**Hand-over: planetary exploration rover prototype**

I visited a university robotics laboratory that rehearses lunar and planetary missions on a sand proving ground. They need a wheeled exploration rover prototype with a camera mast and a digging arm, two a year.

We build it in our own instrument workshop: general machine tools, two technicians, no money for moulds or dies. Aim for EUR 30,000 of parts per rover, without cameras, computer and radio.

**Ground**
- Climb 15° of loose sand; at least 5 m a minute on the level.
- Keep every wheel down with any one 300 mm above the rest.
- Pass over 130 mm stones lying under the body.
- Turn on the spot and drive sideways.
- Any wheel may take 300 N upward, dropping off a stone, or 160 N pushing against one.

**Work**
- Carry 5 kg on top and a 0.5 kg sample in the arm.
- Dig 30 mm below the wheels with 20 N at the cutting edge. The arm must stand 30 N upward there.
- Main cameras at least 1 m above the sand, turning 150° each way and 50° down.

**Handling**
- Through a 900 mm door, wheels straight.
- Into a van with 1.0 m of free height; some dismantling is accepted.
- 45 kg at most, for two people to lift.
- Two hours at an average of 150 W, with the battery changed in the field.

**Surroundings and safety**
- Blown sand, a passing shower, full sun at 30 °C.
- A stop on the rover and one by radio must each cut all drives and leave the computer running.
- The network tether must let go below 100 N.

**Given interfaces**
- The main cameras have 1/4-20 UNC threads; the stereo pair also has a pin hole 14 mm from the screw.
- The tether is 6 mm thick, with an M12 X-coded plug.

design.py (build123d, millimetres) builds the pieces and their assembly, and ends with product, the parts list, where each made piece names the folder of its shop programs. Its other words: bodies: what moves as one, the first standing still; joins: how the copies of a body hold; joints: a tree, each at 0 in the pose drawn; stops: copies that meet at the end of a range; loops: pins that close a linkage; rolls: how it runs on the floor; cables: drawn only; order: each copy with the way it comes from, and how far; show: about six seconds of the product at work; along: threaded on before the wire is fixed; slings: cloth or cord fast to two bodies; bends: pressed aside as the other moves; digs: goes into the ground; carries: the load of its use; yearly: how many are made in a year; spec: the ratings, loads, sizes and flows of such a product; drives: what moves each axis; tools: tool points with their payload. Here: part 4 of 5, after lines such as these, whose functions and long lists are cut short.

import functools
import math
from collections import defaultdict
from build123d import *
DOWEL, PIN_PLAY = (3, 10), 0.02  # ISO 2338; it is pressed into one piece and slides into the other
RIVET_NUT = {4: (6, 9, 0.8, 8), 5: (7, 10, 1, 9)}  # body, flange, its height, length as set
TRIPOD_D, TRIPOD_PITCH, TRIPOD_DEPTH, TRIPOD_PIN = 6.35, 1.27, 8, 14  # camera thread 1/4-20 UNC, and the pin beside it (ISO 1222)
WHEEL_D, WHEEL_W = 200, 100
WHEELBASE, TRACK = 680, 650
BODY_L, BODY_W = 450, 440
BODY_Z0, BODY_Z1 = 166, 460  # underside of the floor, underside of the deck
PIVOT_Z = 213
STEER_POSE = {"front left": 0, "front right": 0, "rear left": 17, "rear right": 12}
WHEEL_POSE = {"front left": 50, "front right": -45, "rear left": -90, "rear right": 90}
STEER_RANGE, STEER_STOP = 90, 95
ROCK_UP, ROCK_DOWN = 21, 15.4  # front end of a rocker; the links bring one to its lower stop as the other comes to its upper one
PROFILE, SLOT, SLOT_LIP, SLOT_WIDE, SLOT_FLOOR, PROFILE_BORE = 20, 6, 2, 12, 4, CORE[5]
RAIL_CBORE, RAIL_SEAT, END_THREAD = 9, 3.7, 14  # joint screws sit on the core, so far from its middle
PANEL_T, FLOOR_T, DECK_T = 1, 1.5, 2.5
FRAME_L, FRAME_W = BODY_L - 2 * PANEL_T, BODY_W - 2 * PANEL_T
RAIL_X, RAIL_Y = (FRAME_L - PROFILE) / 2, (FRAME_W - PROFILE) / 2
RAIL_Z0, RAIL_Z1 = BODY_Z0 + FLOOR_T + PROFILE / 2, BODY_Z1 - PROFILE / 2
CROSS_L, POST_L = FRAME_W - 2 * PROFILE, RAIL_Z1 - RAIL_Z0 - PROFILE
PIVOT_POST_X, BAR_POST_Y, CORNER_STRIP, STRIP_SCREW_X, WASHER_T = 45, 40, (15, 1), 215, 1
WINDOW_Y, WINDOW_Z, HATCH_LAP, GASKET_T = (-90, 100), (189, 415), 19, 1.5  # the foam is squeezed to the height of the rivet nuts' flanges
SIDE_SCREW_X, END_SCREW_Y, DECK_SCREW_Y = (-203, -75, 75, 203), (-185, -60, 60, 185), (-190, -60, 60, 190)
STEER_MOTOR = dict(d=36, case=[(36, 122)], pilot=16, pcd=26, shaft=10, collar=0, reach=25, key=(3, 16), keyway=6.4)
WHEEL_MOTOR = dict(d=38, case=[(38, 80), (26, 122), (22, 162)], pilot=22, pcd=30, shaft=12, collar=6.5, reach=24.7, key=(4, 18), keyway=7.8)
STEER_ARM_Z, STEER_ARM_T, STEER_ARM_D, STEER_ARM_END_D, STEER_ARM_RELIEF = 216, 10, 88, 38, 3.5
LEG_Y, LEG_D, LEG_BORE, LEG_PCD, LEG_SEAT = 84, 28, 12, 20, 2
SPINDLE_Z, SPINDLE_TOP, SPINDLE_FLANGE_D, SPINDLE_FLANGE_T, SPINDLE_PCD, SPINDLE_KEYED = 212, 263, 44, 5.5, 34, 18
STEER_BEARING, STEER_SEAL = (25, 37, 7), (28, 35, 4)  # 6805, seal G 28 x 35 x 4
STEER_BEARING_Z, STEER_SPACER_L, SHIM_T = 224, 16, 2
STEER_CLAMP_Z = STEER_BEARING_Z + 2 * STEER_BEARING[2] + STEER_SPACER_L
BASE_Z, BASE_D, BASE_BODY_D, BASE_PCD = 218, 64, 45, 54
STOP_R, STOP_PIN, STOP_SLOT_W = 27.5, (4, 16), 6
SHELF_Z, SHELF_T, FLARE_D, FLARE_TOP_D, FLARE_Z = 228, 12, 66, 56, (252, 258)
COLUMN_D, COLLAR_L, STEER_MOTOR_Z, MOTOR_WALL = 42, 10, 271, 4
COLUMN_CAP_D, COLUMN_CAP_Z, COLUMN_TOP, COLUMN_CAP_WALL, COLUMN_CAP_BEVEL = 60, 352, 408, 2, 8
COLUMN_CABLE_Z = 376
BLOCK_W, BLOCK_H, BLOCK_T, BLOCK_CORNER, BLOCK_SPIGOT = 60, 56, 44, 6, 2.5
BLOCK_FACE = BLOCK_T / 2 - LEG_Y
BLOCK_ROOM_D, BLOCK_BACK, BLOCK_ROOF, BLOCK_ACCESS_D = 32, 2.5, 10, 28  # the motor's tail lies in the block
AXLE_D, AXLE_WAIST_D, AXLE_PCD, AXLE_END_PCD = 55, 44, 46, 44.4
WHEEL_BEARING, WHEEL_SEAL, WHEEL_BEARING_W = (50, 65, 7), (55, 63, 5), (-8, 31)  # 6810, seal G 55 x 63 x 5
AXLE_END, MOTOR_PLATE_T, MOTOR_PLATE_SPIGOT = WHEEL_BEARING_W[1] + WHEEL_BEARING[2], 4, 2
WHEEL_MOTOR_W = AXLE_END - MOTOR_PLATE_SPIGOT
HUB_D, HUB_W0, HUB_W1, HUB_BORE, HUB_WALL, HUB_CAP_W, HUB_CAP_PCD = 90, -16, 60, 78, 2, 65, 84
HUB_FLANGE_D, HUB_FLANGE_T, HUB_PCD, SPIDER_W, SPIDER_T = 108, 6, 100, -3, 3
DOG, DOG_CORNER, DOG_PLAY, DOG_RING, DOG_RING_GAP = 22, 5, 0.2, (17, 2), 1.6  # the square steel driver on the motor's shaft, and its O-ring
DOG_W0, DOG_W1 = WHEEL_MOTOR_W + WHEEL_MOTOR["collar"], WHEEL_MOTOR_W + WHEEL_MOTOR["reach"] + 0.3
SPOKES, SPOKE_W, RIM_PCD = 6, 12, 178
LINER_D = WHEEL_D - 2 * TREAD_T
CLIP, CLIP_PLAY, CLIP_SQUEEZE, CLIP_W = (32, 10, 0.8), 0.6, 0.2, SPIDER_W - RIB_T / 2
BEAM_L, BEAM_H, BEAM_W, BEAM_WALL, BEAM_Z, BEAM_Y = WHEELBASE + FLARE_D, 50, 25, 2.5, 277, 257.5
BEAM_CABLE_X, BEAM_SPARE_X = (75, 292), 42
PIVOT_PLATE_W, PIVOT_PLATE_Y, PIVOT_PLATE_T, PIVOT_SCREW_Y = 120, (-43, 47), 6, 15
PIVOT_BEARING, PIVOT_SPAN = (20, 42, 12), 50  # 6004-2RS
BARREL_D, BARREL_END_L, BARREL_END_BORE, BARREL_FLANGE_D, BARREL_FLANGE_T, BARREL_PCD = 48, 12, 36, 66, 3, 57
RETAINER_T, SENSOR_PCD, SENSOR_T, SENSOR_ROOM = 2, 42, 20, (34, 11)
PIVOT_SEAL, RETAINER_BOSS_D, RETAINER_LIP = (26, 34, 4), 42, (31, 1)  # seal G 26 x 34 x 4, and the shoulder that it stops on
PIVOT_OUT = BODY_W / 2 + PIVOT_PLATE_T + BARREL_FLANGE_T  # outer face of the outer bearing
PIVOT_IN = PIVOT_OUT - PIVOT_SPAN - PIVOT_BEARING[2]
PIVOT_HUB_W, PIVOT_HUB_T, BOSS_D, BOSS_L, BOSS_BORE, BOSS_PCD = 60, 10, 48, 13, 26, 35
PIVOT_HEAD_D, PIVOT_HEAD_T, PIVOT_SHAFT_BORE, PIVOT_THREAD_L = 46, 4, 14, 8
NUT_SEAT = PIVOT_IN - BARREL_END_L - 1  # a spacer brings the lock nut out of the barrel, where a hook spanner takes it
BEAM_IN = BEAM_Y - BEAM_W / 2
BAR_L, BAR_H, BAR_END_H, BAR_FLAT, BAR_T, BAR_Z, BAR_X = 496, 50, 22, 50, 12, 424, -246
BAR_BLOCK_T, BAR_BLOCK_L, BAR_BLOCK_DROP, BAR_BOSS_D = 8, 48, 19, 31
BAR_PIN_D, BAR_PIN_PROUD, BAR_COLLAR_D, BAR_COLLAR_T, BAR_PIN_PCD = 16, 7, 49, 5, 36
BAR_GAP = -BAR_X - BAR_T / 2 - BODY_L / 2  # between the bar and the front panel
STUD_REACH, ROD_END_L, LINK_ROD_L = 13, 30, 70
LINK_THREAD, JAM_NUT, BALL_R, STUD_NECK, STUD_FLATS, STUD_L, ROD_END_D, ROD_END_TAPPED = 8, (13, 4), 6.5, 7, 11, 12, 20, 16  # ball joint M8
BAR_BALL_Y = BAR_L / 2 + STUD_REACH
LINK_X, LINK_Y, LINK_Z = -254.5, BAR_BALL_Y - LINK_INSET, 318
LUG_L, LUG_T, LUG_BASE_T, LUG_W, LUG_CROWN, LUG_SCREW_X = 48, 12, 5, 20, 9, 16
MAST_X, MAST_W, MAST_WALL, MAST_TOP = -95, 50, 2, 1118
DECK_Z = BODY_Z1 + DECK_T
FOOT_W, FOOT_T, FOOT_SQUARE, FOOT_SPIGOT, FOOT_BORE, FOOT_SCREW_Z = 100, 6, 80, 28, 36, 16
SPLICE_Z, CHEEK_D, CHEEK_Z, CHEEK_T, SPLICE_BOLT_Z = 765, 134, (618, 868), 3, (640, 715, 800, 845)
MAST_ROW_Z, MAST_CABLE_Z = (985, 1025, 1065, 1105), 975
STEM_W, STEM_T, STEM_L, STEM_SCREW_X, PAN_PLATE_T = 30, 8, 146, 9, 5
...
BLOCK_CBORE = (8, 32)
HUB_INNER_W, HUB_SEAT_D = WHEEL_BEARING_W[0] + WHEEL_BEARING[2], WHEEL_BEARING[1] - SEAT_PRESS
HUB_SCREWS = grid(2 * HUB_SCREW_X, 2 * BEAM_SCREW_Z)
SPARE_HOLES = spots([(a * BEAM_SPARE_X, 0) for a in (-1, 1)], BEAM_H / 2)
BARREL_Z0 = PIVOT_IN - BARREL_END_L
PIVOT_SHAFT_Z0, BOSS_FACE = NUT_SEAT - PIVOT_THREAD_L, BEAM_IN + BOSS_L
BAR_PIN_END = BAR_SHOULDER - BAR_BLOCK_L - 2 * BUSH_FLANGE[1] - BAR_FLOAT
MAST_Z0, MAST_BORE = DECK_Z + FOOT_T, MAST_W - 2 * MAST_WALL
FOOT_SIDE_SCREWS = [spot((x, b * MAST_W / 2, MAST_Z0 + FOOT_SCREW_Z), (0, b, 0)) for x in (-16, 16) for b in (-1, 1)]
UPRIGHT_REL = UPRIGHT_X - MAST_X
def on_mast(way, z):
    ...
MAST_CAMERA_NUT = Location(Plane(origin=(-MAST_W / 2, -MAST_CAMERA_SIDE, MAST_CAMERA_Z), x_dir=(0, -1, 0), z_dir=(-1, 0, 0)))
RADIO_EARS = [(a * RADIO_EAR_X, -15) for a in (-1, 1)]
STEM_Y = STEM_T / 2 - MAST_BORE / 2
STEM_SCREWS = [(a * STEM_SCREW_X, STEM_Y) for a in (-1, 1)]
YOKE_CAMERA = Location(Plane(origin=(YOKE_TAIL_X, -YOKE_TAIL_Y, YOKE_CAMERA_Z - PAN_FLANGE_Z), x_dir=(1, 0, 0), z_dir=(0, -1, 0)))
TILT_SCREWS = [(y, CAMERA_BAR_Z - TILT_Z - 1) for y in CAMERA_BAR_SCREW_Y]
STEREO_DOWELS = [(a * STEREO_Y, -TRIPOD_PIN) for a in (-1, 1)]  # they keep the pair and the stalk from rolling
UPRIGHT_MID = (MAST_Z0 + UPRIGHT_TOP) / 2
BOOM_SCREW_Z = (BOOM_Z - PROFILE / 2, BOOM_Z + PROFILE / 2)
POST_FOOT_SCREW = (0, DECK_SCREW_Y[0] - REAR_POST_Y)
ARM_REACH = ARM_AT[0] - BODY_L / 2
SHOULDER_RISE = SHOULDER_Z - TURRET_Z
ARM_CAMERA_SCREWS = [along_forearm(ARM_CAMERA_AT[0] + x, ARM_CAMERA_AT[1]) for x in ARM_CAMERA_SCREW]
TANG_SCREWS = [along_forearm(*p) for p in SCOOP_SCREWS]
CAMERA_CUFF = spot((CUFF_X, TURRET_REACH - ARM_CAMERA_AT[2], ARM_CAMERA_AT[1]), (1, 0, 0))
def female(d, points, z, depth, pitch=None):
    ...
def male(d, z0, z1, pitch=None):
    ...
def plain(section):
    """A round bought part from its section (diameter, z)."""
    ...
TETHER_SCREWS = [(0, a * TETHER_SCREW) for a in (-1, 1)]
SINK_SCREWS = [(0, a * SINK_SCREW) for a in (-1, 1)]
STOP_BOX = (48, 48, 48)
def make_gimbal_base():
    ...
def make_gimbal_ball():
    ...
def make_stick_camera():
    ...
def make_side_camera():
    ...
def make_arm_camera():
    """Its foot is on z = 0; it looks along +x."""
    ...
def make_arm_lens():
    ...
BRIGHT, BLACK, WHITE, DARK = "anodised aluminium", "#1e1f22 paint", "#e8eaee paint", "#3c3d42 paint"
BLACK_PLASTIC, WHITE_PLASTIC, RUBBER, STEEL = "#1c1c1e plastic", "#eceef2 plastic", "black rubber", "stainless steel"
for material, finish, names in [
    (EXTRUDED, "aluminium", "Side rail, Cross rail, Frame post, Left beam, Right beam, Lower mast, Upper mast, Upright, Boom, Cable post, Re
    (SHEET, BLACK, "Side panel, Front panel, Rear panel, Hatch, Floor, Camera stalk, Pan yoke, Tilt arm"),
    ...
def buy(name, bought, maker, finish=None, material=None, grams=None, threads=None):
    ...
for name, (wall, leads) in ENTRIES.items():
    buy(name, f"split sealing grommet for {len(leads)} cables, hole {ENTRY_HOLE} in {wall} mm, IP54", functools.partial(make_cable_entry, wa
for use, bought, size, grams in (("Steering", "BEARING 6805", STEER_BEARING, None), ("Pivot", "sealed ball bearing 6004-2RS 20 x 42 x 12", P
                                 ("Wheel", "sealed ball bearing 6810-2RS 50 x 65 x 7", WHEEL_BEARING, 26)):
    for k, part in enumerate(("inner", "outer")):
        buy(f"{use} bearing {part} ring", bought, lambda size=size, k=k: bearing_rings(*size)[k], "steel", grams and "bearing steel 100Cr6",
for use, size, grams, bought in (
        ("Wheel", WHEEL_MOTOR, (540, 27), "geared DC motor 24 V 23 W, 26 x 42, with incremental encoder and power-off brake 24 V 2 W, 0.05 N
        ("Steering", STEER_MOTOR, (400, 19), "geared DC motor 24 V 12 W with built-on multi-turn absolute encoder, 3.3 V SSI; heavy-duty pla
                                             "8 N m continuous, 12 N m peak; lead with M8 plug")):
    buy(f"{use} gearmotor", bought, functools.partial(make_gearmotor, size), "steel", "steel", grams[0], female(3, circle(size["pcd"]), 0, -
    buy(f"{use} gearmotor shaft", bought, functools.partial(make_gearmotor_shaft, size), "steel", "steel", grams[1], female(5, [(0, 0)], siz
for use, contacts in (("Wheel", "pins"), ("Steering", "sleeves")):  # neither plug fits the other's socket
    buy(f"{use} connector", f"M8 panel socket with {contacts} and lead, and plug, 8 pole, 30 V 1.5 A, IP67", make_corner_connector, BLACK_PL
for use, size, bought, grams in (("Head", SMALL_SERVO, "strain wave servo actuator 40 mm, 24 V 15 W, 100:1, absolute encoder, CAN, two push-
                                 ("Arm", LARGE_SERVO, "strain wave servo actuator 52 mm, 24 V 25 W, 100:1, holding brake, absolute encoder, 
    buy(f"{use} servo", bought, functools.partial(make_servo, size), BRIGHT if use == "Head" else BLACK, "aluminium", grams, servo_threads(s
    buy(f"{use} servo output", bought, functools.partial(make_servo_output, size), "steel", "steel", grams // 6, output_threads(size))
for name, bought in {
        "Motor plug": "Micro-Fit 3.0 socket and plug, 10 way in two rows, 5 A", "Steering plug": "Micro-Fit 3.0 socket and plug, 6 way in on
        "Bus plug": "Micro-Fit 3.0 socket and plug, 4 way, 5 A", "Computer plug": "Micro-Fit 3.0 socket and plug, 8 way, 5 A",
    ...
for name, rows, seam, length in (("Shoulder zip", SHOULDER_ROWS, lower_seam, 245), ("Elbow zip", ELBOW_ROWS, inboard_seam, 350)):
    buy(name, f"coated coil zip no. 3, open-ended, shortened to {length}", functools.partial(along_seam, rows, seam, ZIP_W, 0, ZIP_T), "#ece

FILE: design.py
buy("Post antenna", "passive stub antenna 2.4 GHz with coaxial lead, stud M5", lambda: plain([(0, -8), (5, -8), (5, 0), (16, 0), (16, 14), (9, 22), (0, 22)]), BLACK_PLASTIC, "ASA", 15, male(5, 0, -8))
GIMBAL = "ball camera on its base unit, 12 V 6 W"
buy("Gimbal base", GIMBAL, make_gimbal_base, BLACK_PLASTIC, "PC-ABS", 330,
    female(4, grid(GIMBAL_SQUARE, GIMBAL_SQUARE), 0, TRIPOD_DEPTH) + female(TRIPOD_D, [STICK_AT, SIDE_CAMERA_AT], GIMBAL_BASE[1], -TRIPOD_DEPTH, TRIPOD_PITCH))
buy("Gimbal ball", GIMBAL, make_gimbal_ball, WHITE_PLASTIC, "PC-ABS", 140)
buy("Stick camera", "panorama camera on a stick, own battery, stud 1/4-20", make_stick_camera, BLACK_PLASTIC, "PC-ABS", 110, male(TRIPOD_D, 0, -6, TRIPOD_PITCH))
buy("Side camera", "action camera on an arm, own battery, stud 1/4-20", make_side_camera, BLACK_PLASTIC, "PC-ABS", 50, male(TRIPOD_D, 0, -6, TRIPOD_PITCH))
LENS_THREAD = {"male": False, "d": C_MOUNT[0], "pitch": C_MOUNT[1], "from": [ARM_CAMERA_L - LENS_L, 0, ARM_CAMERA_AT[2]], "to": [ARM_CAMERA_L - LENS_L - C_MOUNT[2] - 1, 0, ARM_CAMERA_AT[2]]}
buy("Arm camera", "tube camera 38 mm, C-mount, USB 5 V 1 W", make_arm_camera, WHITE, "aluminium", 70, female(4, [(x, 0) for x in ARM_CAMERA_SCREW], 0, TRIPOD_DEPTH) + [LENS_THREAD])
buy("Arm lens", "C-mount lens 8 mm", make_arm_lens, BRIGHT, "aluminium", 60, male(C_MOUNT[0], 0, -C_MOUNT[2], C_MOUNT[1]))


# ======================================================================== Where each copy goes, and in which order
places, bodies, joins, order = defaultdict(list), defaultdict(list, body=[]), [], []
HERE, FLIP = Location(), Rot(180, 0, 0)
PX, NX, PY, NY = (1, 0, 0), (-1, 0, 0), (0, 1, 0), (0, -1, 0)


def frame_at(origin, x, z):
    return Location(Plane(origin=origin, x_dir=x, z_dir=z))


def point(frame, p):
    return [round(v, 3) for v in (frame * Pos(*p)).position]


def heading(frame, way):
    return [round(v, 5) for v in (frame * Pos(*way)).position - frame.position]


class Bench:
    """A sub-assembly. Places and ways are given in its frame; a copy belongs to its body unless another is named."""

    def __init__(self, name, frame=HERE, body="body"):
        self.name, self.frame, self.body, self.steps = name, frame, body, []

    def copy(self, piece, place, body=None):
        places[piece].append(self.frame * place)
        name = f"{piece}-{len(places[piece])}"
        bodies[body or self.body].append(name)
        return name

    def step(self, copies, way, travel, **more):
        self.steps.append({"put": copies, **({"from": heading(self.frame, way), "travel": travel} if way else {}), **more})
        return copies[0] if len(copies) == 1 else copies

    def put(self, piece, place=HERE, way=None, travel=0, body=None, **more):
        return self.step([self.copy(piece, place, body)], way, travel, **more)

    def each(self, piece, where, travel, body=None):
        """Screws and the like, each along its own z; those that come the same way go in together."""
        ways, names = defaultdict(list), []
        for place in where:
            names.append(self.copy(piece, place, body))
            ways[tuple(heading(place, UP))].append(names[-1])
        for way, copies in ways.items():
            self.step(copies, way, travel)
        return names

    def screws(self, piece, where, body=None):
        return self.each(piece, where, int(piece.rpartition("x")[2]) + 3, body)

    def unit(self, parts, way=None, travel=0):
        """The parts of one bought unit: (piece, place, body)."""
        return self.step([self.copy(*part) for part in parts], way, travel)

    def bearing(self, use, place, inner, outer, way, travel):
        return self.unit([(f"{use} bearing inner ring", place, inner), (f"{use} bearing outer ring", place, outer)], way, travel)

    def fit(self, bench, way=None, travel=0, **more):
        order.append({"group": bench.name, "steps": bench.steps})
        self.step(["@" + bench.name], way, travel, **more)

    def grommets(self, piece, where, into, how="snap", body=None):
        joins.extend([name, into, how] for name in self.each(piece, where, 12, body))


def on(place, where):
    return [place * p for p in where]


# Every screw and bearing nut without a locking insert is set with medium threadlocker.
rover = Bench("rover")

# ---- Frame. The slot nuts are slid to their places in each bar before it is joined; their spring balls keep them there.
SIDES = {"left": Rot(0, 0, 0), "right": Rot(0, 0, 180)}
side_face = {side: turn * frame_at((0, -FRAME_W / 2, 0), PX, NY) for side, turn in SIDES.items()}
front_face, rear_face = frame_at((-FRAME_L / 2, 0, 0), NY, NX), frame_at((FRAME_L / 2, 0, 0), PY, PX)
slot_nuts = [(4, p) for face in side_face.values() for p in on(face, spots(SIDE_SCREWS, 0))]
slot_nuts += [(5, p) for face in side_face.values() for p in on(face * Pos(0, PIVOT_Z), spots(PIVOT_SCREWS, 0))]
slot_nuts += [(4, p) for p in on(front_face, spots(FRONT_SCREWS, 0)) + on(rear_face, spots(END_SCREWS, 0)) + spots(FLOOR_SCREWS, BODY_Z0 + FLOOR_T, DOWN)]
slot_nuts += [(5, p) for p in on(front_face * Pos(0, BAR_Z), spots(BAR_BLOCK_SCREWS, 0)) + on(rear_face, spots(ARM_SCREWS + [HATCH_SILL], 0))]
slot_nuts += [(5, p) for p in spots(DECK_SCREWS + grid(FOOT_SQUARE, FOOT_SQUARE, (MAST_X, 0)), BODY_Z1)]


def loaded_bar(bench, piece, place, length, way=None, travel=0):
    bar = Bench(f"{piece.lower()} {len(places[piece]) + 1}")
    bar.put(piece, place)
    along, nuts = heading(place, UP), []
    for d, nut in slot_nuts:
        x, y, z = (place.inverse() * nut).position
        if abs(z) < length / 2 and abs(abs(x) + abs(y) - PROFILE / 2) < 0.01 and min(abs(x), abs(y)) < 0.01:
            nuts.append(bar.copy(f"Slot nut M{d}", frame_at(nut.position, along, heading(nut, UP))))
    bar.step(nuts, along, length + 10)
    bench.fit(bar, way, travel)


def rail_ring(name, z, up, cross_x):
    ring_ = Bench(name)
    rails = [frame_at((0, b * RAIL_Y, z), (0, b, 0), (b * up, 0, 0)) for b in (-1, 1)]
    loaded_bar(ring_, "Side rail", rails[0], FRAME_L)
    for x in cross_x:
        loaded_bar(ring_, "Cross rail", frame_at((x, 0, z), (-up, 0, 0), PY), CROSS_L, PY, 30)
    loaded_bar(ring_, "Side rail", rails[1], FRAME_L, PY, 30)
    ring_.screws("Cap screw M5x25", [spot((x, b * (RAIL_Y + RAIL_SEAT), z), (0, b, 0)) for b in (-1, 1) for x in cross_x])
    return ring_


POSTS = grid(2 * PIVOT_POST_X, 2 * RAIL_Y) + [(-RAIL_X, b * BAR_POST_Y) for b in (-1, 1)] + [(RAIL_X, y) for y in ARM_POST_Y]
frame = Bench("frame")
frame.fit(rail_ring("lower ring", RAIL_Z0, -1, (-RAIL_X, RAIL_X)))
for x, y in POSTS:
    loaded_bar(frame, "Frame post", Pos(x, y, (RAIL_Z0 + RAIL_Z1) / 2), POST_L, UP, 30)
frame.screws("Cap screw M5x25", spots(POSTS, RAIL_Z0 - RAIL_SEAT, DOWN))
frame.fit(rail_ring("upper ring", RAIL_Z1, 1, (-RAIL_X, *MAST_RAIL_X, RAIL_X)), UP, 30)
frame.screws("Cap screw M5x25", spots(POSTS, RAIL_Z1 + RAIL_SEAT))

# ---- End panels, and the fixed end of the arm. The panels are bedded on the frame and on the corner strips with sealant.
strips = {}


def corner_strips(bench, panel, end):
    for a in (-1, 1):
        place = frame_at((a * FRAME_W / 2, (RAIL_Z0 + RAIL_Z1) / 2, 0), (-a, 0, 0), (0, -a, 0))
        strips[end, a * end] = bench.put("Corner strip", place, DOWN, 20)
        joins.append([strips[end, a * end], panel, "glue"])


back = Bench("rear wall", rear_face)
rear_panel = back.put("Rear panel")
back.grommets("Arm entry", [Pos(*ARM_HOLE, PANEL_T)], rear_panel, "press")
back.grommets("Rivet nut M5", spots(HATCH_NUTS, PANEL_T), rear_panel, "crimp")
back.put("Main switch", Pos(*MAIN_SWITCH_AT), DOWN, 30)
back.screws("Button screw M4x8", spots(MAIN_SWITCH_SCREWS, PANEL_T))
back.put("Charge socket", Pos(*CHARGE_AT, PANEL_T), UP, 16)
back.put("Socket nut", Pos(*CHARGE_AT) * FLIP, DOWN, 16)
back.put("Start button", Pos(*START_AT, PANEL_T), UP, 22)
back.put("Gland nut", Pos(*START_AT) * FLIP, DOWN, 22)
back.put("Remote receiver", Pos(*REMOTE_AT) * FLIP, DOWN, 20)
back.screws("Button screw M4x8", spots(REMOTE_SCREWS, PANEL_T))
corner_strips(back, rear_panel, 1)
frame.fit(back, PX, 40)
frame.screws("Button screw M4x6", on(rear_face, spots(END_SCREWS, PANEL_T)))
shelf = Pos(*ARM_AT, ARM_SHELF_Z)
weldment = Bench("arm bracket", shelf)
angle = weldment.put("Arm bracket")
for y, outward in ((-ARM_BRACKET_W / 2 - ARM_GUSSET_T, NY), (ARM_BRACKET_W / 2, PY)):
    joins.append([weldment.put("Bracket gusset", frame_at((ARM_PLATE_T / 2 - ARM_REACH, y, -ARM_PLATE_T / 2), PX, PY), outward, 10), angle, "weld"])
frame.fit(weldment, PX, 20)
frame.each("Washer M5", on(rear_face, spots(ARM_SCREWS, PANEL_T + ARM_PLATE_T)), 10)
frame.screws("Button screw M5x12", on(rear_face, spots(ARM_SCREWS, PANEL_T + ARM_PLATE_T + WASHER_T)))
yaw_face = shelf * Pos(0, 0, -ARM_PLATE_T)
yaw_servo = frame.unit([("Arm servo", yaw_face, "body"), ("Arm servo output", yaw_face, "turret")], DOWN, 80)
frame.screws("Sunk screw M3x10", on(shelf, spots(circle(LARGE_SERVO["pcd"]), 0)))
front_wall = Bench("front wall", front_face)
corner_strips(front_wall, front_wall.put("Front panel"), -1)
frame.fit(front_wall, NX, 20)
frame.screws("Button screw M4x6", on(front_face, spots(FRONT_SCREWS, PANEL_T)))

# ---- Side panels and rocker pivots; in a pivot's frame z points outward and y up
pivots, pivot_hubs, buffers = {}, {}, {}
for (side, turn), hand in zip(SIDES.items(), (1, -1)):
    rocker, pivot = f"{side} rocker", turn * Pos(0, 0, PIVOT_Z) * Rot(90, 0, 0)
    pivots[side], outward, inward = pivot, heading(pivot, UP), heading(pivot, DOWN)
    wall = Bench(f"{side} wall", side_face[side])
    panel = wall.put("Side panel")
    for use, points in SIDE_SOCKETS.items():
        wall.each(f"{use} connector", spots(points, PANEL_T), 12)
        wall.each("Socket nut", spots(points, 0, DOWN), 12)
    joins += [[strips[end, -hand], panel, "glue"] for end in (-1, 1)]
    frame.fit(wall, outward, 20)
    frame.screws("Button screw M4x6", on(side_face[side], spots(SIDE_SCREWS, PANEL_T)))
    frame.screws("Button screw M4x8", on(side_face[side], spots(STRIP_SCREWS, PANEL_T)))
    for x, z in STRIP_SCREWS:  # the nuts come up through the open floor
        moves = ((0, 0, -CORNER_STRIP[0]), (-x / 4, 0, 0), (0, 0, -PROFILE), (0, -PANEL_H, 0))
        frame.put("Nut M4", side_face[side] * spot((x, z, -CORNER_STRIP[1]), DOWN), path=[heading(side_face[side], move) for move in moves])

    cartridge, plate_top = Bench(f"{side} pivot", pivot), BODY_W / 2 + PIVOT_PLATE_T
    cartridge.put("Pivot plate", Pos(0, 0, BODY_W / 2) if hand > 0 else Pos(0, 0, plate_top) * Rot(0, 180, 0))
    cartridge.put("Pivot barrel", Pos(0, 0, BARREL_Z0), UP, 80)
    cartridge.bearing("Pivot", Pos(0, 0, PIVOT_IN), rocker, "body", UP, 70)
    cartridge.put("Pivot spacer", Pos(0, 0, PIVOT_IN + PIVOT_BEARING[2]), UP, 60)
    cartridge.put("Shaft spacer", Pos(0, 0, PIVOT_IN + PIVOT_BEARING[2]), UP, 60, rocker)
    cartridge.bearing("Pivot", Pos(0, 0, PIVOT_IN + PIVOT_SPAN), rocker, "body", UP, 20)
    retainer = Bench(f"{side} retainer", pivot * Pos(0, 0, PIVOT_OUT))
    retainer.grommets("Pivot seal", [Pos(0, 0, RETAINER_LIP[1])], retainer.put("Pivot retainer"), "press")
    cartridge.fit(retainer, UP, 10)
    cartridge.screws("Button screw M4x10", spots(circle(BARREL_PCD), PIVOT_OUT + RETAINER_T))
    buffers[side] = cartridge.each("Buffer", spots([(hand * x, y) for x, y in BUFFERS], plate_top), 10)
    frame.fit(cartridge, outward, 80)
    frame.screws("Button screw M5x12", on(pivot, spots(PIVOT_SCREWS, plate_top)))

    stub = Bench(f"{side} stub", pivot, rocker)
    pivot_hubs[side] = stub.put("Pivot hub", Pos(0, 0, BEAM_IN))
    shaft = stub.put("Pivot shaft", Pos(0, 0, PIVOT_SHAFT_Z0), UP, 118)
    stub.screws("Sunk screw M4x10", spots(circle(BOSS_PCD, 3, 90), BOSS_FACE + PIVOT_HEAD_T))
    frame.fit(stub, outward, 103)
    frame.put("Nut spacer", pivot * Pos(0, 0, NUT_SEAT), inward, 25, rocker)
    frame.put("Lock nut", pivot * Pos(0, 0, NUT_SEAT) * FLIP, inward, 12, rocker)
    sensor, magnet = frame.unit([("Angle sensor", pivot * Pos(0, 0, BARREL_Z0), "body"), ("Sensor magnet", pivot * Pos(0, 0, BARREL_Z0 - SENSOR_ROOM[1] - 3.9), rocker)], inward, 25)
    joins.append([magnet, shaft, "glue"])
    frame.screws("Button screw M3x25", on(pivot, spots(circle(SENSOR_PCD, 2, 0), BARREL_Z0 - SENSOR_T, DOWN)))

# ---- Floor with battery and tray
tray = Bench("tray")
tray_copy = tray.put("Tray", Pos(0, 0, TRAY_Z))
joins += [[tray.put("Standoff", Pos(x, y, TRAY_Z - TRAY_T), DOWN, 20), tray_copy, "press"] for x, y in STANDOFFS]  # they clinch themselves into the sheet
tray.put("Computer", Pos(COMPUTER_X, 0, TRAY_Z), UP, 20)
tray.put("Inertial unit", Pos(0, 0, TRAY_Z), UP, 20)
tray.screws("Button screw M4x8", spots(COMPUTER_SCREWS + IMU_SCREWS, TRAY_Z - TRAY_T, DOWN))
sink = Pos(COMPUTER_X, 0, TRAY_Z) * FLIP  # it hangs through the tray's window
tray.put("Heat sink", sink, DOWN, 20)
tray.screws("Button screw M4x10", on(sink, spots(SINK_SCREWS, SINK_BASE)))
plug_tops = {}
for (size, place), name, piece, plugs in zip(BOARD_PLACES, (*SIDES, "power"), ("Driver board", "Driver board", "Power board"), (DRIVER_PLUGS, DRIVER_PLUGS, POWER_PLUGS)):
    card = Bench(f"{name} board", Pos(0, 0, BOARD_Z) * place)
    board = card.put(piece)
    for ref, (plug, x, y) in plugs.items():
        joins.append([card.put(plug, Pos(x, y, BOARD_T), UP, 10), board, "solder"])  # only the socket is soldered, its plug pulls off
        plug_tops[name, ref] = point(card.frame, (x, y, BOARD_T + PLUGS[plug][2]))
    tray.fit(card, UP, 50)
    tray.screws("Button screw M3x6", on(card.frame, spots(board_holes(size), BOARD_T)))
floor = Bench("floor")
floor.put("Floor", Pos(0, 0, BODY_Z0))
floor.put("Fan", Pos(COMPUTER_X, 0, BODY_Z0 + FLOOR_T), UP, 10)
floor.put("Air filter", Pos(COMPUTER_X, 0, BODY_Z0) * FLIP, DOWN, 10)
fan_screws = grid(FAN_SQUARE, FAN_SQUARE, (COMPUTER_X, 0))
for x, y in fan_screws:  # from the side, between the fan's flanges
    floor.put("Nut M4", Pos(x, y, BODY_Z0 + FLOOR_T + FAN_FLANGE), PY if y > 0 else NY, 15)
floor.screws("Cap screw M4x20", spots(fan_screws, BODY_Z0 - FILTER[2], DOWN))
floor.step([floor.copy("Battery runner", Pos(BATTERY_X, b * RUNNER_Y, BODY_Z0 + FLOOR_T)) for b in (-1, 1)], UP, 10)
floor.each("Tapping screw", spots(RUNNER_SCREWS, BODY_Z0, DOWN), 16)
floor.put("Battery", Pos(BATTERY_X, 0, BODY_Z0 + FLOOR_T + RUNNER_H), UP, 20)  # to change it, the straps are slackened by 4 from below
for end, a in (("front", -1), ("rear", 1)):
    strap = Bench(f"{end} strap", Pos(BATTERY_X + a * STRAP_SCREWS[0] / 2, 0, BODY_Z0 + FLOOR_T + RIVET_NUT[4][2]))
    strap_copy = strap.put("Battery strap")
    strap.grommets("Rivet nut M4", spots([(0, b * STRAP_SCREWS[1] / 2) for b in (-1, 1)], 0, DOWN), strap_copy, "crimp")
    strap.grommets("Battery pad", [Pos(0, 0, STRAP_H - STRAP_T) * FLIP], strap_copy, "glue")
    floor.fit(strap, UP, 100)
floor.screws("Button screw M4x14", spots(grid(*STRAP_SCREWS, (BATTERY_X, 0)), BODY_Z0, DOWN))
floor.each("Pillar", spots(grid(*PILLARS), BODY_Z0 + FLOOR_T), 20)
floor.screws("Button screw M4x8", spots(grid(*PILLARS), BODY_Z0, DOWN))
floor.fit(tray, UP, 30)
floor.screws("Button screw M4x8", spots(grid(*PILLARS), TRAY_Z))
frame.fit(floor, DOWN, 150)
frame.screws("Button screw M4x6", spots(FLOOR_SCREWS, BODY_Z0, DOWN))
rover.fit(frame)

# ---- Corners and rockers
corners = {}


def build_corner(name, rocker, mount):
    """One steered wheel; mount stands on the ground under its axis, with +y inboard."""
    leg, wheel = f"{name} leg", f"{name} wheel"
    steered = mount * Rot(0, 0, STEER_POSE[name])
    axle_at = Pos(0, 0, WHEEL_D / 2) * Rot(90, 0, 0)
    axle = steered * axle_at
    spin = Rot(0, 0, WHEEL_POSE[name])

    hub = Bench(f"{name} hub", axle * spin, wheel)
    hub_copy = hub.put("Hub")
    joins.append([hub.put("Wheel seal", Pos(0, 0, HUB_W0 + 1.5), UP, 80), hub_copy, "press"])
    joins.append([hub.bearing("Wheel", Pos(0, 0, WHEEL_BEARING_W[0]), leg, wheel, UP, 75)[1], hub_copy, "press"])
    motor = Bench(f"{name} wheel motor", axle, leg)
    wheel_motor = motor.unit([("Wheel gearmotor", Pos(0, 0, WHEEL_MOTOR_W), leg), ("Wheel gearmotor shaft", spin * Pos(0, 0, WHEEL_MOTOR_W), wheel)])
    motor.put("Motor plate", Pos(0, 0, AXLE_END), UP, 30)
    motor.screws("Sunk screw M3x10", spots(circle(WHEEL_MOTOR["pcd"]), AXLE_END + MOTOR_PLATE_T))
    drum, clip = Bench(f"{name} drum", axle * spin, wheel), frame_at((0, LINER_D / 2 - CLIP_SQUEEZE, CLIP_W), UP, PY)
    rim = drum.put("Rim")
    liner = drum.put("Tread liner", in_place="wound")
    tread = drum.put("Tread", in_place="wound")
    joins.extend([[liner, rim, "glue"], [tread, liner, "glue"]])  # the clip holds down the liner's ends
    drum.put("Tread clip", clip, PY, 10)
    drum.screws("Button screw M3x8", [clip * Pos(0, 0, CLIP[2])])
    drum.put("Spider", Pos(0, 0, SPIDER_W), UP, 60)
    drum.screws("Button screw M4x8", spots(circle(RIM_PCD, SPOKES, 0), SPIDER_W + SPIDER_T))

    drive = Bench(f"{name} drive", axle, leg)
    drive.put("Axle", Pos(0, 0, BLOCK_FACE))
    drive.fit(hub, UP, 60)
    drive.put("Axle spacer", Pos(0, 0, HUB_INNER_W), UP, 70)
    outer_ring = drive.bearing("Wheel", Pos(0, 0, WHEEL_BEARING_W[1]), leg, wheel, UP, 35)[1]
    drive.fit(motor, UP, 155)
    drive.screws("Sunk screw M3x10", spots(circle(AXLE_END_PCD, 4, 0), AXLE_END + MOTOR_PLATE_T))
    drive.put("Wheel driver", spin * Pos(0, 0, DOG_W0), UP, 25, wheel)
    drive.put("End washer", Pos(0, 0, DOG_W1), UP, 15, wheel)
    drive.screws("Black screw M5x8", spots([(0, 0)], DOG_W1 + 1.2), wheel)
    drive.put("Driver ring", Pos(0, 0, DOG_W1 + DOG_RING_GAP / 2), UP, 10, wheel)
    joins.append([outer_ring, drive.put("Hub cap", spin, UP, 35, wheel), "press"])  # warmed to 60 C, it slides on without loading the balls
    drive.screws("Button screw M3x10", on(spin, spots(circle(HUB_CAP_PCD, 6, 30), HUB_CAP_W)), wheel)
    drive.fit(drum, UP, 120)
    drive.screws("Button screw M4x8", on(spin, spots(circle(HUB_PCD, SPOKES, 0), SPIDER_W + SPIDER_T)), wheel)

    tube, motor_face = Bench(f"{name} tube", mount, rocker), Pos(0, 0, STEER_MOTOR_Z) * FLIP
    tube.put("Column tube", Pos(0, 0, FLARE_Z0))
    steering_motor = tube.unit([("Steering gearmotor", motor_face, rocker), ("Steering gearmotor shaft", Rot(0, 0, STEER_POSE[name]) * motor_face, leg)], UP, 125)
    tube.screws("Cap screw M3x10", spots(circle(STEER_MOTOR["pcd"]), STEER_MOTOR_Z - MOTOR_WALL, DOWN))
    cap = tube.put("Column cap", Pos(0, 0, COLUMN_CAP_Z), UP, 40)
    tube.screws("Button screw M3x8", radial(COLUMN_CAP_D, COLUMN_CAP_Z + COLLAR_L / 2, CAP_SCREW_WAYS))
    tube.grommets("Cable seal", radial(COLUMN_CAP_D, COLUMN_CABLE_Z, [PY]), cap, "press")

    turn = Rot(0, 0, STEER_POSE[name])
    strut = Bench(f"{name} strut", steered, leg)
    arm = strut.put("Steering arm", Pos(0, 0, STEER_ARM_Z))
    shank = Bench(f"{name} shank", steered * Pos(0, LEG_Y, LEG_Z0), leg)
    shank.grommets("Dowel", [spot((*LEG_DOWEL, LEG_L - DOWEL[1] / 2), UP), spot((*LEG_DOWEL, DOWEL[1] / 2), DOWN)], shank.put("Leg"), "press")
    strut.fit(shank, DOWN, 10)
    strut.screws("Cap screw M4x16", spots(LEG_SCREWS, STEER_ARM_Z))
    strut.grommets("Cable seal", spots([(0, LEG_Y)], STEER_ARM_Z), arm, "press")
    block = strut.put("Leg block", axle_at * Pos(0, 0, BLOCK_FACE), DOWN, 10)
    strut.each("Cap screw M4x16", spots(LEG_SCREWS, (WHEEL_D + BLOCK_H) / 2 - BLOCK_ROOF, DOWN), BLOCK_H + 10)

    column = Bench(f"{name} corner", mount, rocker)
    base = column.put("Column base", Pos(0, 0, BASE_Z))
    joins.append([column.put("Steering seal", Pos(0, 0, BASE_Z + 1), UP, 40), base, "press"])
    joins.append([column.put("Stop dowel", Pos(0, -STOP_R, SHELF_Z - STOP_PIN[1]), DOWN, 20), base, "press"])
    column.bearing("Steering", Pos(0, 0, STEER_BEARING_Z), leg, rocker, UP, 35)
    column.put("Column spacer", Pos(0, 0, STEER_BEARING_Z + STEER_BEARING[2]), UP, 28)
    column.put("Spindle spacer", Pos(0, 0, STEER_BEARING_Z + STEER_BEARING[2]), UP, 28, leg)
    column.bearing("Steering", Pos(0, 0, STEER_CLAMP_Z - STEER_BEARING[2]), leg, rocker, UP, 10)
    column.put("Spindle", turn * Pos(0, 0, SPINDLE_Z), DOWN, 55, leg)
    column.put("Shim", Pos(0, 0, STEER_CLAMP_Z), UP, 15, leg)
    column.put("Lock nut", Pos(0, 0, STEER_CLAMP_Z + SHIM_T), UP, 10, leg)
    column.put("Column bracket", Pos(0, 0, SHELF_Z), UP, 45)
    column.fit(tube, UP, 70)
    column.screws("Cap screw M4x25", spots(circle(BASE_PCD), BASE_Z + BASE_CBORE[1], DOWN))
    column.fit(strut, DOWN, 20)
    column.screws("Sunk screw M4x10", on(turn, spots(circle(SPINDLE_PCD), STEER_ARM_Z - STEER_ARM_T, DOWN)), leg)
    column.fit(drive, heading(turn, NY), 110)
    column.each("Cap screw M4x20", on(turn * axle_at, spots(AXLE_SCREWS, BLOCK_FACE - BLOCK_T + BLOCK_CBORE[1], DOWN)), BLOCK_T + 12, leg)
    column.grommets("Block plug", on(turn, spots([(0, LEG_Y)], (WHEEL_D - BLOCK_H) / 2, DOWN)), block, "press", leg)
    corners[name] = dict(rocker=rocker, mount=mount, steered=steered, axle=axle, tread=tread, wheel_motor=wheel_motor, steering_motor=steering_motor)
    return column

for (side, turn), front in zip(SIDES.items(), (-1, 1)):
    rocker = Bench(f"{side} rocker", turn, f"{side} rocker")
    beam_at = Pos(0, -BEAM_Y, BEAM_Z)
    beam = rocker.put(f"{side.capitalize()} beam", beam_at)
    rocker.grommets("Grommet", on(beam_at, spots([(a * x, 0) for a in (-1, 1) for x in BEAM_CABLE_X], BEAM_H / 2)), beam)
    rocker.grommets("Blanking plug", on(beam_at, SPARE_HOLES), beam)
    lug_at = Pos(-front * LINK_X, -BEAM_Y, BEAM_Z + BEAM_H / 2) * Rot(0, 0, 180)
    rocker.grommets("Rivet nut M5", on(lug_at, spots([(a * LUG_SCREW_X, 0) for a in (-1, 1)], 0)), beam, "crimp")
    rocker.put("Link lug", lug_at, UP, 10)
    rocker.screws("Button screw M5x12", on(lug_at, spots([(a * LUG_SCREW_X, 0) for a in (-1, 1)], LUG_BASE_T)))
    for end, a in (("front", front), ("rear", -front)):
        rocker.fit(build_corner(f"{end} {side}", rocker.body, turn * Pos(a * WHEELBASE / 2, -TRACK / 2, 0)), NY, 150)
        rocker.screws("Cap screw M5x10", [spot((a * WHEELBASE / 2 + x, BEAM_WALL - BEAM_W / 2 - BEAM_Y, BEAM_Z + z), PY) for x, z in BRACKET_SCREWS])
    hub_holes = [spot((x, -BEAM_Y - BEAM_W / 2, BEAM_Z + z), NY) for x, z in HUB_SCREWS]
    rocker.each("Crush sleeve", [p * Pos(0, 0, BEAM_WALL - BEAM_W) for p in hub_holes], 25)
    rover.fit(rocker, heading(turn, NY), 60)
    rover.screws("Black screw M5x35", on(turn, hub_holes), rocker.body)

# ---- Differential
bar_face = front_face * Pos(0, BAR_Z, PANEL_T)
block = Bench("bar block", bar_face)
block.grommets("Bar bush", [spot((0, 0, BAR_BLOCK_T), UP), spot((0, 0, BAR_BLOCK_T - BAR_BLOCK_L), DOWN)], block.put("Bar block"), "press")
rover.fit(block, NX, 50)
rover.screws("Button screw M5x14", on(bar_face, spots(BAR_BLOCK_SCREWS, BAR_BLOCK_T)))
bar = Bench("differential bar", bar_face * Pos(0, 0, BAR_GAP), "bar")
bar.put("Differential bar")
bar.put("Bar pin", HERE, DOWN, 20)
bar.screws("Sunk screw M5x16", spots(circle(BAR_PIN_PCD), -BAR_COLLAR_T, DOWN))
rover.fit(bar, NX, 60)
rover.each("Pin washer", [bar.frame * spot((0, 0, BAR_PIN_END), DOWN)], 10, "bar")
rover.screws("Button screw M5x12", [bar.frame * spot((0, 0, BAR_PIN_END - 1.5), DOWN)], "bar")
link_balls = {}
for side, b in zip(SIDES, (-1, 1)):
    low, high = Vector(LINK_X, b * LINK_Y, LINK_Z), Vector(BAR_X, b * BAR_BALL_Y, BAR_Z)
    rise, out = (high - low).normalized(), Vector(0, b, 0)
    link = Bench(f"{side} link", body=f"{side} link")
    link.put("Link rod", spot((low + high + rise * LINK_ROD_L) / 2, rise))
    for ball, way, body in ((low, -rise, f"{side} rocker"), (high, rise, "bar")):
        link.put("Jam nut", spot(ball - way * (ROD_END_L + JAM_NUT[1]), way), tuple(way), 25)
        across = way.cross(out)
        link.unit([("Rod end", frame_at(ball, across, across.cross(way)), link.body), ("Ball stud", spot(ball, out), body)], tuple(way), 25)
    rover.fit(link, tuple(out), 30)
    link_balls[side] = list(low), list(high)

# ---- Deck; it is bedded on the frame with sealant that does not set
deck = Bench("deck")
deck_copy = deck.put("Deck", Pos(0, 0, BODY_Z1))
DECK_ENTRIES = {"hood": "Double entry", "mast": "Double entry", "pedestal": "Triple entry"}
for hole, piece in DECK_ENTRIES.items():
    deck.grommets(piece, [Pos(*DECK_HOLES[hole], DECK_Z)], deck_copy, "press")
deck.grommets("Mast floor entry", [Pos(MAST_X, 0, DECK_Z)], deck_copy, "press")
deck.put("Gland washer", Pos(*TETHER_AT, DECK_Z), UP, 10)
deck.put("Tether socket", Pos(*TETHER_AT, DECK_Z + GLAND_WASHER[2] - GLAND_SQUEEZE), UP, 15)
deck.put("Gland nut", Pos(*TETHER_AT, BODY_Z1) * FLIP, DOWN, 10)
for piece, y in zip(("Network switch", "Camera hub"), FRONT_BOX_Y):
    deck.put(piece, Pos(FRONT_BOX_X, y, DECK_Z), UP, 30)
deck.unit([("Stop box", Pos(*STOP_AT, DECK_Z), None), ("Stop button", Pos(*STOP_AT, DECK_Z + STOP_BOX[2]), None)], UP, 50)
deck.screws("Button screw M4x8", spots(FRONT_BOX_SCREWS + STOP_SCREWS, BODY_Z1, DOWN))
deck.put("Corner camera", Pos(*CORNER_CAMERA, DECK_Z), UP, 80)
deck.each("Tripod screw", spots([CORNER_CAMERA], BODY_Z1, DOWN), 12)
deck.put("Cable post", Pos(*CABLE_POST, DECK_Z + CABLE_POST_L / 2), UP, 80)
deck.put("Cable hood", Pos(HOOD_X, HOOD_Y, DECK_Z), UP, 80)
deck.screws("Button screw M3x4", on(Pos(HOOD_X, HOOD_Y), spots(HOOD_FEET, DECK_Z + HOOD_T)))
pedestal, plate_z = Bench("pedestal", Pos(*PEDESTAL, DECK_Z)), PEDESTAL_LEG_L + PEDESTAL_T
pedestal.put("Pedestal plate", Pos(0, 0, PEDESTAL_LEG_L))
pedestal.step([pedestal.copy("Pedestal leg", Pos(0, b * PEDESTAL_LEG_Y, PEDESTAL_LEG_L / 2)) for b in (-1, 1)], DOWN, 10)
pedestal.screws("Sunk screw M5x16", spots(PEDESTAL_SCREWS, plate_z))
gimbal_top = plate_z + GIMBAL_BASE[1]
pedestal.unit([("Gimbal base", Pos(0, 0, plate_z), None), ("Gimbal ball", Pos(*BALL_AT) * Pos(0, 0, gimbal_top), None)], UP, 10)  # the ball turns by its own motors
pedestal.screws("Button screw M4x10", spots(grid(GIMBAL_SQUARE, GIMBAL_SQUARE), PEDESTAL_LEG_L, DOWN))
pedestal.put("Side camera", Pos(*SIDE_CAMERA_AT, gimbal_top), UP, 160)
pedestal.put("Stick camera", Pos(*STICK_AT, gimbal_top), UP, 160)
deck.fit(pedestal, UP, 80)
deck.screws("Button screw M5x14", spots(grid(PROFILE, 2 * PEDESTAL_LEG_Y, PEDESTAL) + [CABLE_POST], BODY_Z1, DOWN))
rover.fit(deck, UP, 40)
post = Bench("rear post", Pos(RAIL_X, REAR_POST_Y, DECK_Z))
post.put("Post foot")
post.put("Rear post", Pos(0, 0, POST_FOOT_T + REAR_POST_L / 2), UP, 10)
post.screws("Sunk screw M5x16", [spot((0, 0, 0), DOWN)])
post.put("Post antenna", Pos(0, 0, POST_FOOT_T + REAR_POST_L), UP, 12)
rover.fit(post, UP, 30)
rover.screws("Button screw M5x16", [post.frame * Pos(*POST_FOOT_SCREW, POST_FOOT_T)])
rover.screws("Button screw M5x8", spots([p for p in DECK_SCREWS if p != (RAIL_X, DECK_SCREW_Y[0])], DECK_Z))

# ---- Mast
AXIS = Pos(MAST_X, 0, 0)
foot = Bench("mast foot", AXIS)
foot.put("Mast foot", Pos(0, 0, DECK_Z))
boom, boom_mid = Bench("boom", AXIS), UPRIGHT_REL - (PROFILE + BOOM_L) / 2
boom_copy = boom.put("Boom", frame_at((boom_mid, 0, BOOM_Z), UP, NX))
depth_camera = Pos(boom_mid - BOOM_L / 2 + 40, 0, BOOM_Z - PROFILE)
boom.put("Slot nut M5", depth_camera * FLIP, NX, 50)
joins.append([boom.put("Boom cap", frame_at((boom_mid - BOOM_L / 2, 0, BOOM_Z), UP, NX), NX, 12), boom_copy, "press"])
boom.put("Depth camera", depth_camera, DOWN, 10)
boom.screws("Button screw M5x8", [depth_camera * spot((0, 0, -3), DOWN)])
boom.put("Upright", Pos(UPRIGHT_REL, 0, UPRIGHT_MID), PX, 10)
boom.screws("Cap screw M5x25", [spot((UPRIGHT_REL + RAIL_SEAT, 0, z), PX) for z in BOOM_SCREW_Z])
# The tether is clamped to the upright. Its coupling parts at 80 N, well before the clamp slips or the rover tips, and a slack bight leads on to the socket.
jaw_h = TETHER_CLAMP[2] + TETHER_SQUEEZE / 2
anchor = frame_at((UPRIGHT_REL, PROFILE / 2 + jaw_h, TETHER_Z), NX, PY)
boom.step([boom.copy("Slot nut M4", anchor * Pos(x, y, -jaw_h) * Rot(0, 0, 90)) for x, y in TETHER_SCREWS], DOWN, 120)
jaws = [boom.put("Tether clamp", anchor * FLIP, PY, 10)]
coupling = boom.put("Tether coupling", anchor * Rot(0, 90, 0), PY, 10)
jaws.append(boom.put("Tether clamp", anchor, PY, 10))
boom.screws("Button screw M4x16", on(anchor, spots(TETHER_SCREWS, jaw_h)))
joins += [[jaw, coupling, "clamp"] for jaw in jaws]
foot.fit(boom, UP, 40)
foot.screws("Sunk screw M5x16", [spot((UPRIGHT_REL, 0, DECK_Z), DOWN)])
foot.put("Lower mast", Pos(0, 0, MAST_Z0), UP, 340)
foot.screws("Button screw M4x8", FOOT_SIDE_SCREWS)
rover.fit(foot, UP, 30)
rover.screws("Button screw M5x14", on(AXIS, spots(FOOT_SCREWS, MAST_Z0)))

pan_face = Pos(0, 0, PAN_FLANGE_Z - SMALL_SERVO["stand"])
pan, top = AXIS * Rot(0, 0, PAN_POSE), Bench("pan drive", AXIS)
top.put("Pan plate", Pos(0, 0, MAST_TOP))
top.put("Pan stem", Pos(0, STEM_Y, MAST_TOP), DOWN, 10)
top.screws("Sunk screw M4x10", spots(STEM_SCREWS, MAST_TOP + PAN_PLATE_T))
pan_servo = top.unit([("Head servo", pan_face, "body"), ("Head servo output", Rot(0, 0, PAN_POSE) * pan_face, "pan")], UP, 15)
top.screws("Cap screw M3x10", spots(circle(SMALL_SERVO["pcd"]), MAST_TOP, DOWN))
mast = Bench("upper mast", AXIS)
mast_tube_copy = mast.put("Upper mast", Pos(0, 0, SPLICE_Z))
mast.grommets("Mast wall entry", [frame_at((MAST_W / 2, 0, MAST_CABLE_Z), UP, PX)], mast_tube_copy, "press")
mast.grommets("Rivet nut M4", [MAST_CAMERA_NUT], mast_tube_copy, "crimp")
mast.grommets("Rivet nut M5", [on_mast((-1, 0), TIE_Z)], mast_tube_copy, "crimp")
mast.fit(top, UP, 150)
mast.screws("Black screw M5x8", [on_mast((0, -1), z) for z in MAST_ROW_Z])
mast_camera = MAST_CAMERA_NUT * Pos(0, 0, RIVET_NUT[4][2])
mast.each("Mast camera", [mast_camera], 10)
mast.screws("Button screw M4x10", [mast_camera * Pos(0, 0, 2)])
rover.fit(mast, UP, 40)
cheeks = [AXIS * frame_at((0, b * MAST_W / 2, SPLICE_Z), (-b, 0, 0), (0, b, 0)) for b in (-1, 1)]
rover.put("Tie spacer", AXIS * on_mast((-1, 0), TIE_Z) * Pos(0, 0, RIVET_NUT[5][2]), PY, 40)
rover.each("Tie screw", [AXIS * spot((UPRIGHT_REL - RAIL_SEAT, 0, TIE_Z), NX)], 48)
rover.each("Splice sleeve", [AXIS * on_mast((0, -1), z) * Pos(0, 0, MAST_WALL - MAST_W) for z in SPLICE_BOLT_Z], 52)
rover.each("Mast cheek", cheeks, 20)
splice_bolts = [spots([(0, z - SPLICE_Z) for z in SPLICE_BOLT_Z], CHEEK_T) for cheek in cheeks]
rover.screws("Button screw M6x65", on(cheeks[0], splice_bolts[0]))
rover.each("Splice nut", on(cheeks[1], splice_bolts[1]), 12)
rover.put("Radio", cheeks[0] * Pos(0, 0, CHEEK_T), NY, 20)
rover.screws("Button screw M4x14", on(cheeks[0], spots(RADIO_EARS, CHEEK_T + 5)))
for x, y in RADIO_EARS:  # from below, between the cheeks
    rover.put("Nut M4", cheeks[0] * spot((x, y, 0), DOWN), path=[[0, 6.5, 0], [0, 0, -70], [0, -50, 0]])

# ---- Head
yoke = Bench("yoke", pan * Pos(0, 0, PAN_FLANGE_Z), "pan")
yoke.grommets("Cable bush 7x3", [Pos(0, 0, BRACKET_T)], yoke.put("Pan yoke"), "press")
yoke.each("Yoke camera", [YOKE_CAMERA], 10)
yoke.screws("Button screw M4x10", [YOKE_CAMERA * Pos(0, 0, 2)])
yoke.each("Nut M4", [YOKE_CAMERA * spot((0, 0, -BRACKET_T), DOWN)], 10)
rover.fit(yoke, UP, 60)
rover.screws("Button screw M3x8", on(pan, spots(circle(SMALL_SERVO["flange_pcd"]), PAN_FLANGE_Z + BRACKET_T)), "pan")
tilt_face = pan * frame_at((0, YOKE_REACH - SMALL_SERVO["length"], TILT_Z), PX, NY)
tilt_servo = rover.unit([("Head servo", tilt_face, "pan"), ("Head servo output", tilt_face, "head")], heading(pan, NY), 50)
rover.screws("Button screw M3x8", on(tilt_face, spots(circle(SMALL_SERVO["pcd"]), -SMALL_SERVO["length"] - BRACKET_T, DOWN)), "pan")
rover.put("Tilt arm", pan * Pos(0, 0, TILT_Z), heading(pan, NY), 20, "head")
rover.screws("Button screw M3x8", on(tilt_face, spots(circle(SMALL_SERVO["flange_pcd"]), SMALL_SERVO["stand"] + BRACKET_T)), "head")
head = Bench("camera head", pan * frame_at((-CAMERA_BAR_X - CAMERA_BAR_T, 0, CAMERA_BAR_Z), PY, PX), "head")
head.grommets("Dowel", spots(STEREO_DOWELS, (CAMERA_BAR_T - DOWEL[1]) / 2), head.put("Camera bar"), "press")
ahead = lambda y, z, turn=0, back=0: Pos(y, z, back) * Rot(0, 180, 0) * Rot(0, 0, turn)  # on the bar's front; x to the viewer's right
head.each("Stereo camera", [ahead(STEREO_Y, 0), ahead(-STEREO_Y, 0)], 10)
head.put("Antenna", ahead(*HEAD_MOUNTS["antenna"]), DOWN, 60)
head.put("Thermal camera", ahead(*HEAD_MOUNTS["box"]), DOWN, 60)
head.put("Bullet camera", ahead(*HEAD_MOUNTS["bullet"], -42), DOWN, 60)
head.each("Tripod screw", spots([*HEAD_MOUNTS.values(), (-STEREO_Y, 0)], CAMERA_BAR_T), 12)
head.put("Camera stalk", Pos(STEREO_Y, 0, CAMERA_BAR_T), UP, 10)
head.each("Long tripod screw", spots([(STEREO_Y, 0)], CAMERA_BAR_T + STALK_T), 15)
head.put("Bullet camera", ahead(STEREO_Y, -STALK_L, 200, CAMERA_BAR_T), DOWN, 70)
head.each("Tripod screw", spots([(STEREO_Y, -STALK_L)], CAMERA_BAR_T + STALK_T), 12)
rover.fit(head, heading(pan, NX), 30)
bar_screws = [(y, z + TILT_Z - CAMERA_BAR_Z) for y, z in TILT_SCREWS]
rover.screws("Button screw M4x14", on(head.frame, spots(bar_screws, 0, DOWN)), "head")
rover.each("Nut M4", on(head.frame, spots(bar_screws, CAMERA_BAR_T + BRACKET_T)), 10, "head")

# ---- Arm; in the frame of a link x runs along it and z away from the servo that turns it
turret = Pos(*ARM_AT, TURRET_Z)
rover.grommets("Cable bush 14x10", [turret * Pos(0, 0, TURRET_FOOT_T)], rover.put("Turret", turret, UP, 80, "turret"), "press", "turret")
rover.screws("Cap screw M4x16", on(turret, spots(circle(LARGE_SERVO["flange_pcd"]), TURRET_FOOT_T)), "turret")
shoulder_face = turret * frame_at((SHOULDER_X, TURRET_REACH, SHOULDER_RISE), PX, PY)
shoulder_servo = rover.unit([("Arm servo", shoulder_face, "turret"), ("Arm servo output", shoulder_face, "upper arm")], NY, 70)
rover.screws("Sunk screw M3x10", on(shoulder_face, spots(circle(LARGE_SERVO["pcd"]), ARM_PLATE_T)), "turret")
upper_arm = shoulder_face * Pos(0, 0, LARGE_SERVO["stand"])
elbow_face = upper_arm * Pos(UPPER_ARM_L, 0, ARM_PLATE_T) * FLIP
upper = Bench("upper arm", body="upper arm")
upper_copy, sleeve_at = upper.put("Upper arm", upper_arm), Pos(*ARM_AT, SHOULDER_Z)
collar = upper.put("Sleeve collar", sleeve_at, NX, 115)
upper.each("Tapping screw", on(upper_arm, spots(COLLAR_SCREWS, 0, DOWN)), 25)
upper.grommets("Cable bush 14x5", [upper_arm * Pos(0, 0, ARM_PLATE_T)], upper_copy, "press")
forearm = elbow_face * Pos(0, 0, LARGE_SERVO["stand"]) * Rot(0, 0, -FOREARM_DIP)
elbow_servo = upper.unit([("Arm servo", elbow_face, "upper arm"), ("Arm servo output", elbow_face * Rot(0, 0, -FOREARM_DIP), "forearm")], PY, 12)
upper.screws("Sunk screw M3x10", on(elbow_face, spots(circle(LARGE_SERVO["pcd"]), ARM_PLATE_T)))
rover.fit(upper, PY, 20)
rover.screws("Cap screw M4x10", on(upper_arm, spots(circle(LARGE_SERVO["flange_pcd"]), ARM_PLATE_T)), "upper arm")
level = forearm * Rot(0, 0, FOREARM_DIP) * Pos(0, 0, ARM_PLATE_T)  # back and up from the elbow, on the plate's near face
scoop = Bench("scoop", level, "forearm")
scoop_copy = scoop.put("Scoop")
scoop.grommets("Insert", spots(SCOOP_SCREWS, 0, DOWN), scoop_copy, "press")  # knurled, and melted in
fore = Bench("forearm", body="forearm")
fore.grommets("Cable bush 14x5", [level], fore.put("Forearm", forearm), "press")
fore.fit(scoop, NY, 10)
arm_camera = level * Pos(*ARM_CAMERA_AT[:2])
camera_copy = fore.put("Arm camera", arm_camera, NY, 70)
fore.screws("Button screw M4x10", on(forearm, spots(TANG_SCREWS + ARM_CAMERA_SCREWS, 0, DOWN)))
rover.fit(fore, NY, 80)
rover.screws("Cap screw M4x10", on(forearm, spots(circle(LARGE_SERVO["flange_pcd"]), ARM_PLATE_T)), "forearm")
# Each sleeve is wrapped round the finished arm with its zip open, the cuff being slid over the camera before the lens is screwed in. Then its hems are taped down.
shoulder_sleeve, shoulder_zip = (rover.put(piece, sleeve_at, in_place="wound") for piece in ("Shoulder sleeve", "Shoulder zip"))
elbow_sleeve, elbow_zip = (rover.put(piece, sleeve_at, body="forearm", in_place="wound") for piece in ("Elbow sleeve", "Elbow zip"))
cuff_tape = rover.put("Camera tape", sleeve_at * CAMERA_CUFF, body="forearm", in_place="wound")
rover.each("Arm lens", [arm_camera * spot((ARM_CAMERA_L - LENS_L, 0, ARM_CAMERA_AT[2]), PX)], 10, "forearm")
joins += [[shoulder_zip, shoulder_sleeve, "sew"], [elbow_zip, elbow_sleeve, "sew"]]
joins += [[cloth, seat, "glue"] for cloth, seats in ((shoulder_sleeve, (rear_panel, collar)), (elbow_sleeve, (collar, cuff_tape)), (cuff_tape, (camera_copy,))) for seat in seats]

# ---- The hatch closes the body, once all is plugged in; no lead is fast to it
hatch, hatch_z = Bench("hatch", rear_face), PANEL_T + RIVET_NUT[5][2]
hatch_copy = hatch.put("Hatch", Pos(0, 0, hatch_z))
joins.append([hatch.put("Hatch gasket", Pos(0, 0, hatch_z - GASKET_T), DOWN, 10), hatch_copy, "glue"])
joins.append([hatch.put("Washer M5", Pos(*HATCH_SILL, PANEL_T), DOWN, 10), hatch_copy, "glue"])
outlet_screws = grid(FAN_SQUARE, FAN_SQUARE, OUTLET_AT)
hatch.put("Air filter", Pos(*OUTLET_AT, hatch_z + PANEL_T), UP, 10)
hatch.screws("Cap screw M4x16", spots(outlet_screws, hatch_z + PANEL_T + FILTER[2]))
hatch.each("Nut M4", spots(outlet_screws, hatch_z, DOWN), 12)
rover.fit(hatch, PX, 20)
rover.screws("Button screw M5x8", on(rear_face, spots(HATCH_NUTS + [HATCH_SILL], hatch_z + PANEL_T)))

# ---- The laptop is taped on last
laptop_y = LAPTOP[0] / 2 - BODY_W / 2
laptop = rover.put("Laptop", Pos(LAPTOP_X[0], laptop_y, DECK_Z), NY, 200)
for piece, x in zip(("Short tape", "Long tape"), TAPE_X):
    tape = rover.put(piece, Pos(x, laptop_y, DECK_Z), in_place="wound")
    joins += [[tape, laptop, "glue"], [tape, deck_copy, "glue"]]  # the tape's own adhesive
order += rover.steps


# ======================================================================== Joints and drives
def hinge(name, base, moves, frame, axis=UP, **more):
    return {"name": name, "type": "hinge", "on": base, "moves": moves, "at": point(frame, (0, 0, 0)), "axis": heading(frame, axis), **more}


def drive(joint, by, rated, speed, brake=False):
    return {"joint": joint, "by": by, "rated": rated, "peak": 2 * rated, "speed": speed, "brake": brake}


def steered(toe):
    """The front wheels toed in by that angle, the rear ones toed out by it."""
    return {f"{name} steering": (-toe if name in ("front left", "rear right") else toe) - pose for name, pose in STEER_POSE.items()}


SPOT_TURN = round(math.degrees(math.atan2(WHEELBASE, TRACK)))
joints = [hinge("left rocker", "body", "left rocker", Pos(0, -BEAM_Y, PIVOT_Z), PY, range=[-ROCK_DOWN, ROCK_UP]),
          hinge("right rocker", "body", "right rocker", Pos(0, BEAM_Y, PIVOT_Z), PY),  # it, the bar and the links follow the left rocker, between the same stops
          hinge("differential", "body", "bar", Pos(BAR_X, 0, BAR_Z), PX)]
joints += [{"name": f"{side} link", "type": "ball", "on": f"{side} rocker", "moves": f"{side} link", "at": low, "axis": list((Vector(high) - Vector(low)).normalized())}
           for side, (low, high) in link_balls.items()]
loops = [{"type": "ball", "between": [f"{side} link", "bar"], "at": high, "axis": list(PY)} for side, (low, high) in link_balls.items()]
drives = []
for name, corner in corners.items():
    joints += [hinge(f"{name} steering", corner["rocker"], f"{name} leg", corner["mount"] * Pos(0, 0, STEER_BEARING_Z), range=[a * STEER_RANGE - STEER_POSE[name] for a in (-1, 1)]),
               hinge(f"{name} wheel", f"{name} leg", f"{name} wheel", corner["axle"], UP if "left" in name else DOWN)]
    drives += [drive(f"{name} steering", corner["steering_motor"], 5, 30), drive(f"{name} wheel", corner["wheel_motor"], 8, 60, True)]
joints += [hinge("pan", "body", "pan", AXIS * Pos(0, 0, PAN_FLANGE_Z), range=[a * PAN_RANGE - PAN_POSE for a in (-1, 1)]),
           hinge("tilt", "pan", "head", tilt_face, DOWN, range=list(TILT_RANGE)),
           hinge("arm yaw", "body", "turret", turret, range=[-YAW_RANGE, YAW_RANGE]),  # the servo's range; past 70 inboard the body is in the way, and the controller keeps out
           hinge("shoulder", "turret", "upper arm", shoulder_face, DOWN, range=[-SHOULDER_RANGE, SHOULDER_RANGE]),
           hinge("elbow", "upper arm", "forearm", elbow_face, range=[FOREARM_DIP - ELBOW_RANGE, FOREARM_DIP + ELBOW_RANGE])]
drives += [drive("pan", pan_servo, 2, 30), drive("tilt", tilt_servo, 2, 30),
           drive("arm yaw", yaw_servo, 5, 15, True), drive("shoulder", shoulder_servo, 10, 15, True), drive("elbow", elbow_servo, 5, 15, True)]  # one servo, limited to half at yaw and elbow

# ======================================================================== Cables
def way(body, points, frame=HERE):
    return [(body, (frame * Pos(*p)).position) for p in points]


def strand(corners, u, v):
    """The way of one cable of a loom, u and v beside its middle."""
    ways = [(b - a).normalized() for (_, a), (_, b) in zip(corners, corners[1:])]
    across = ways[0].cross(Vector(UP if abs(ways[0].Z) < 0.9 else PY)).normalized()
    aside, out = across * u + ways[0].cross(across) * v, []
    for (body, p), before, after in zip(corners, ways[:1] + ways, ways + ways[-1:]):
        mitre = (before + after).normalized()
        out.append((body, p + aside - before * (aside.dot(mitre) / before.dot(mitre))))
        aside -= mitre * (2 * aside.dot(mitre))
    return out
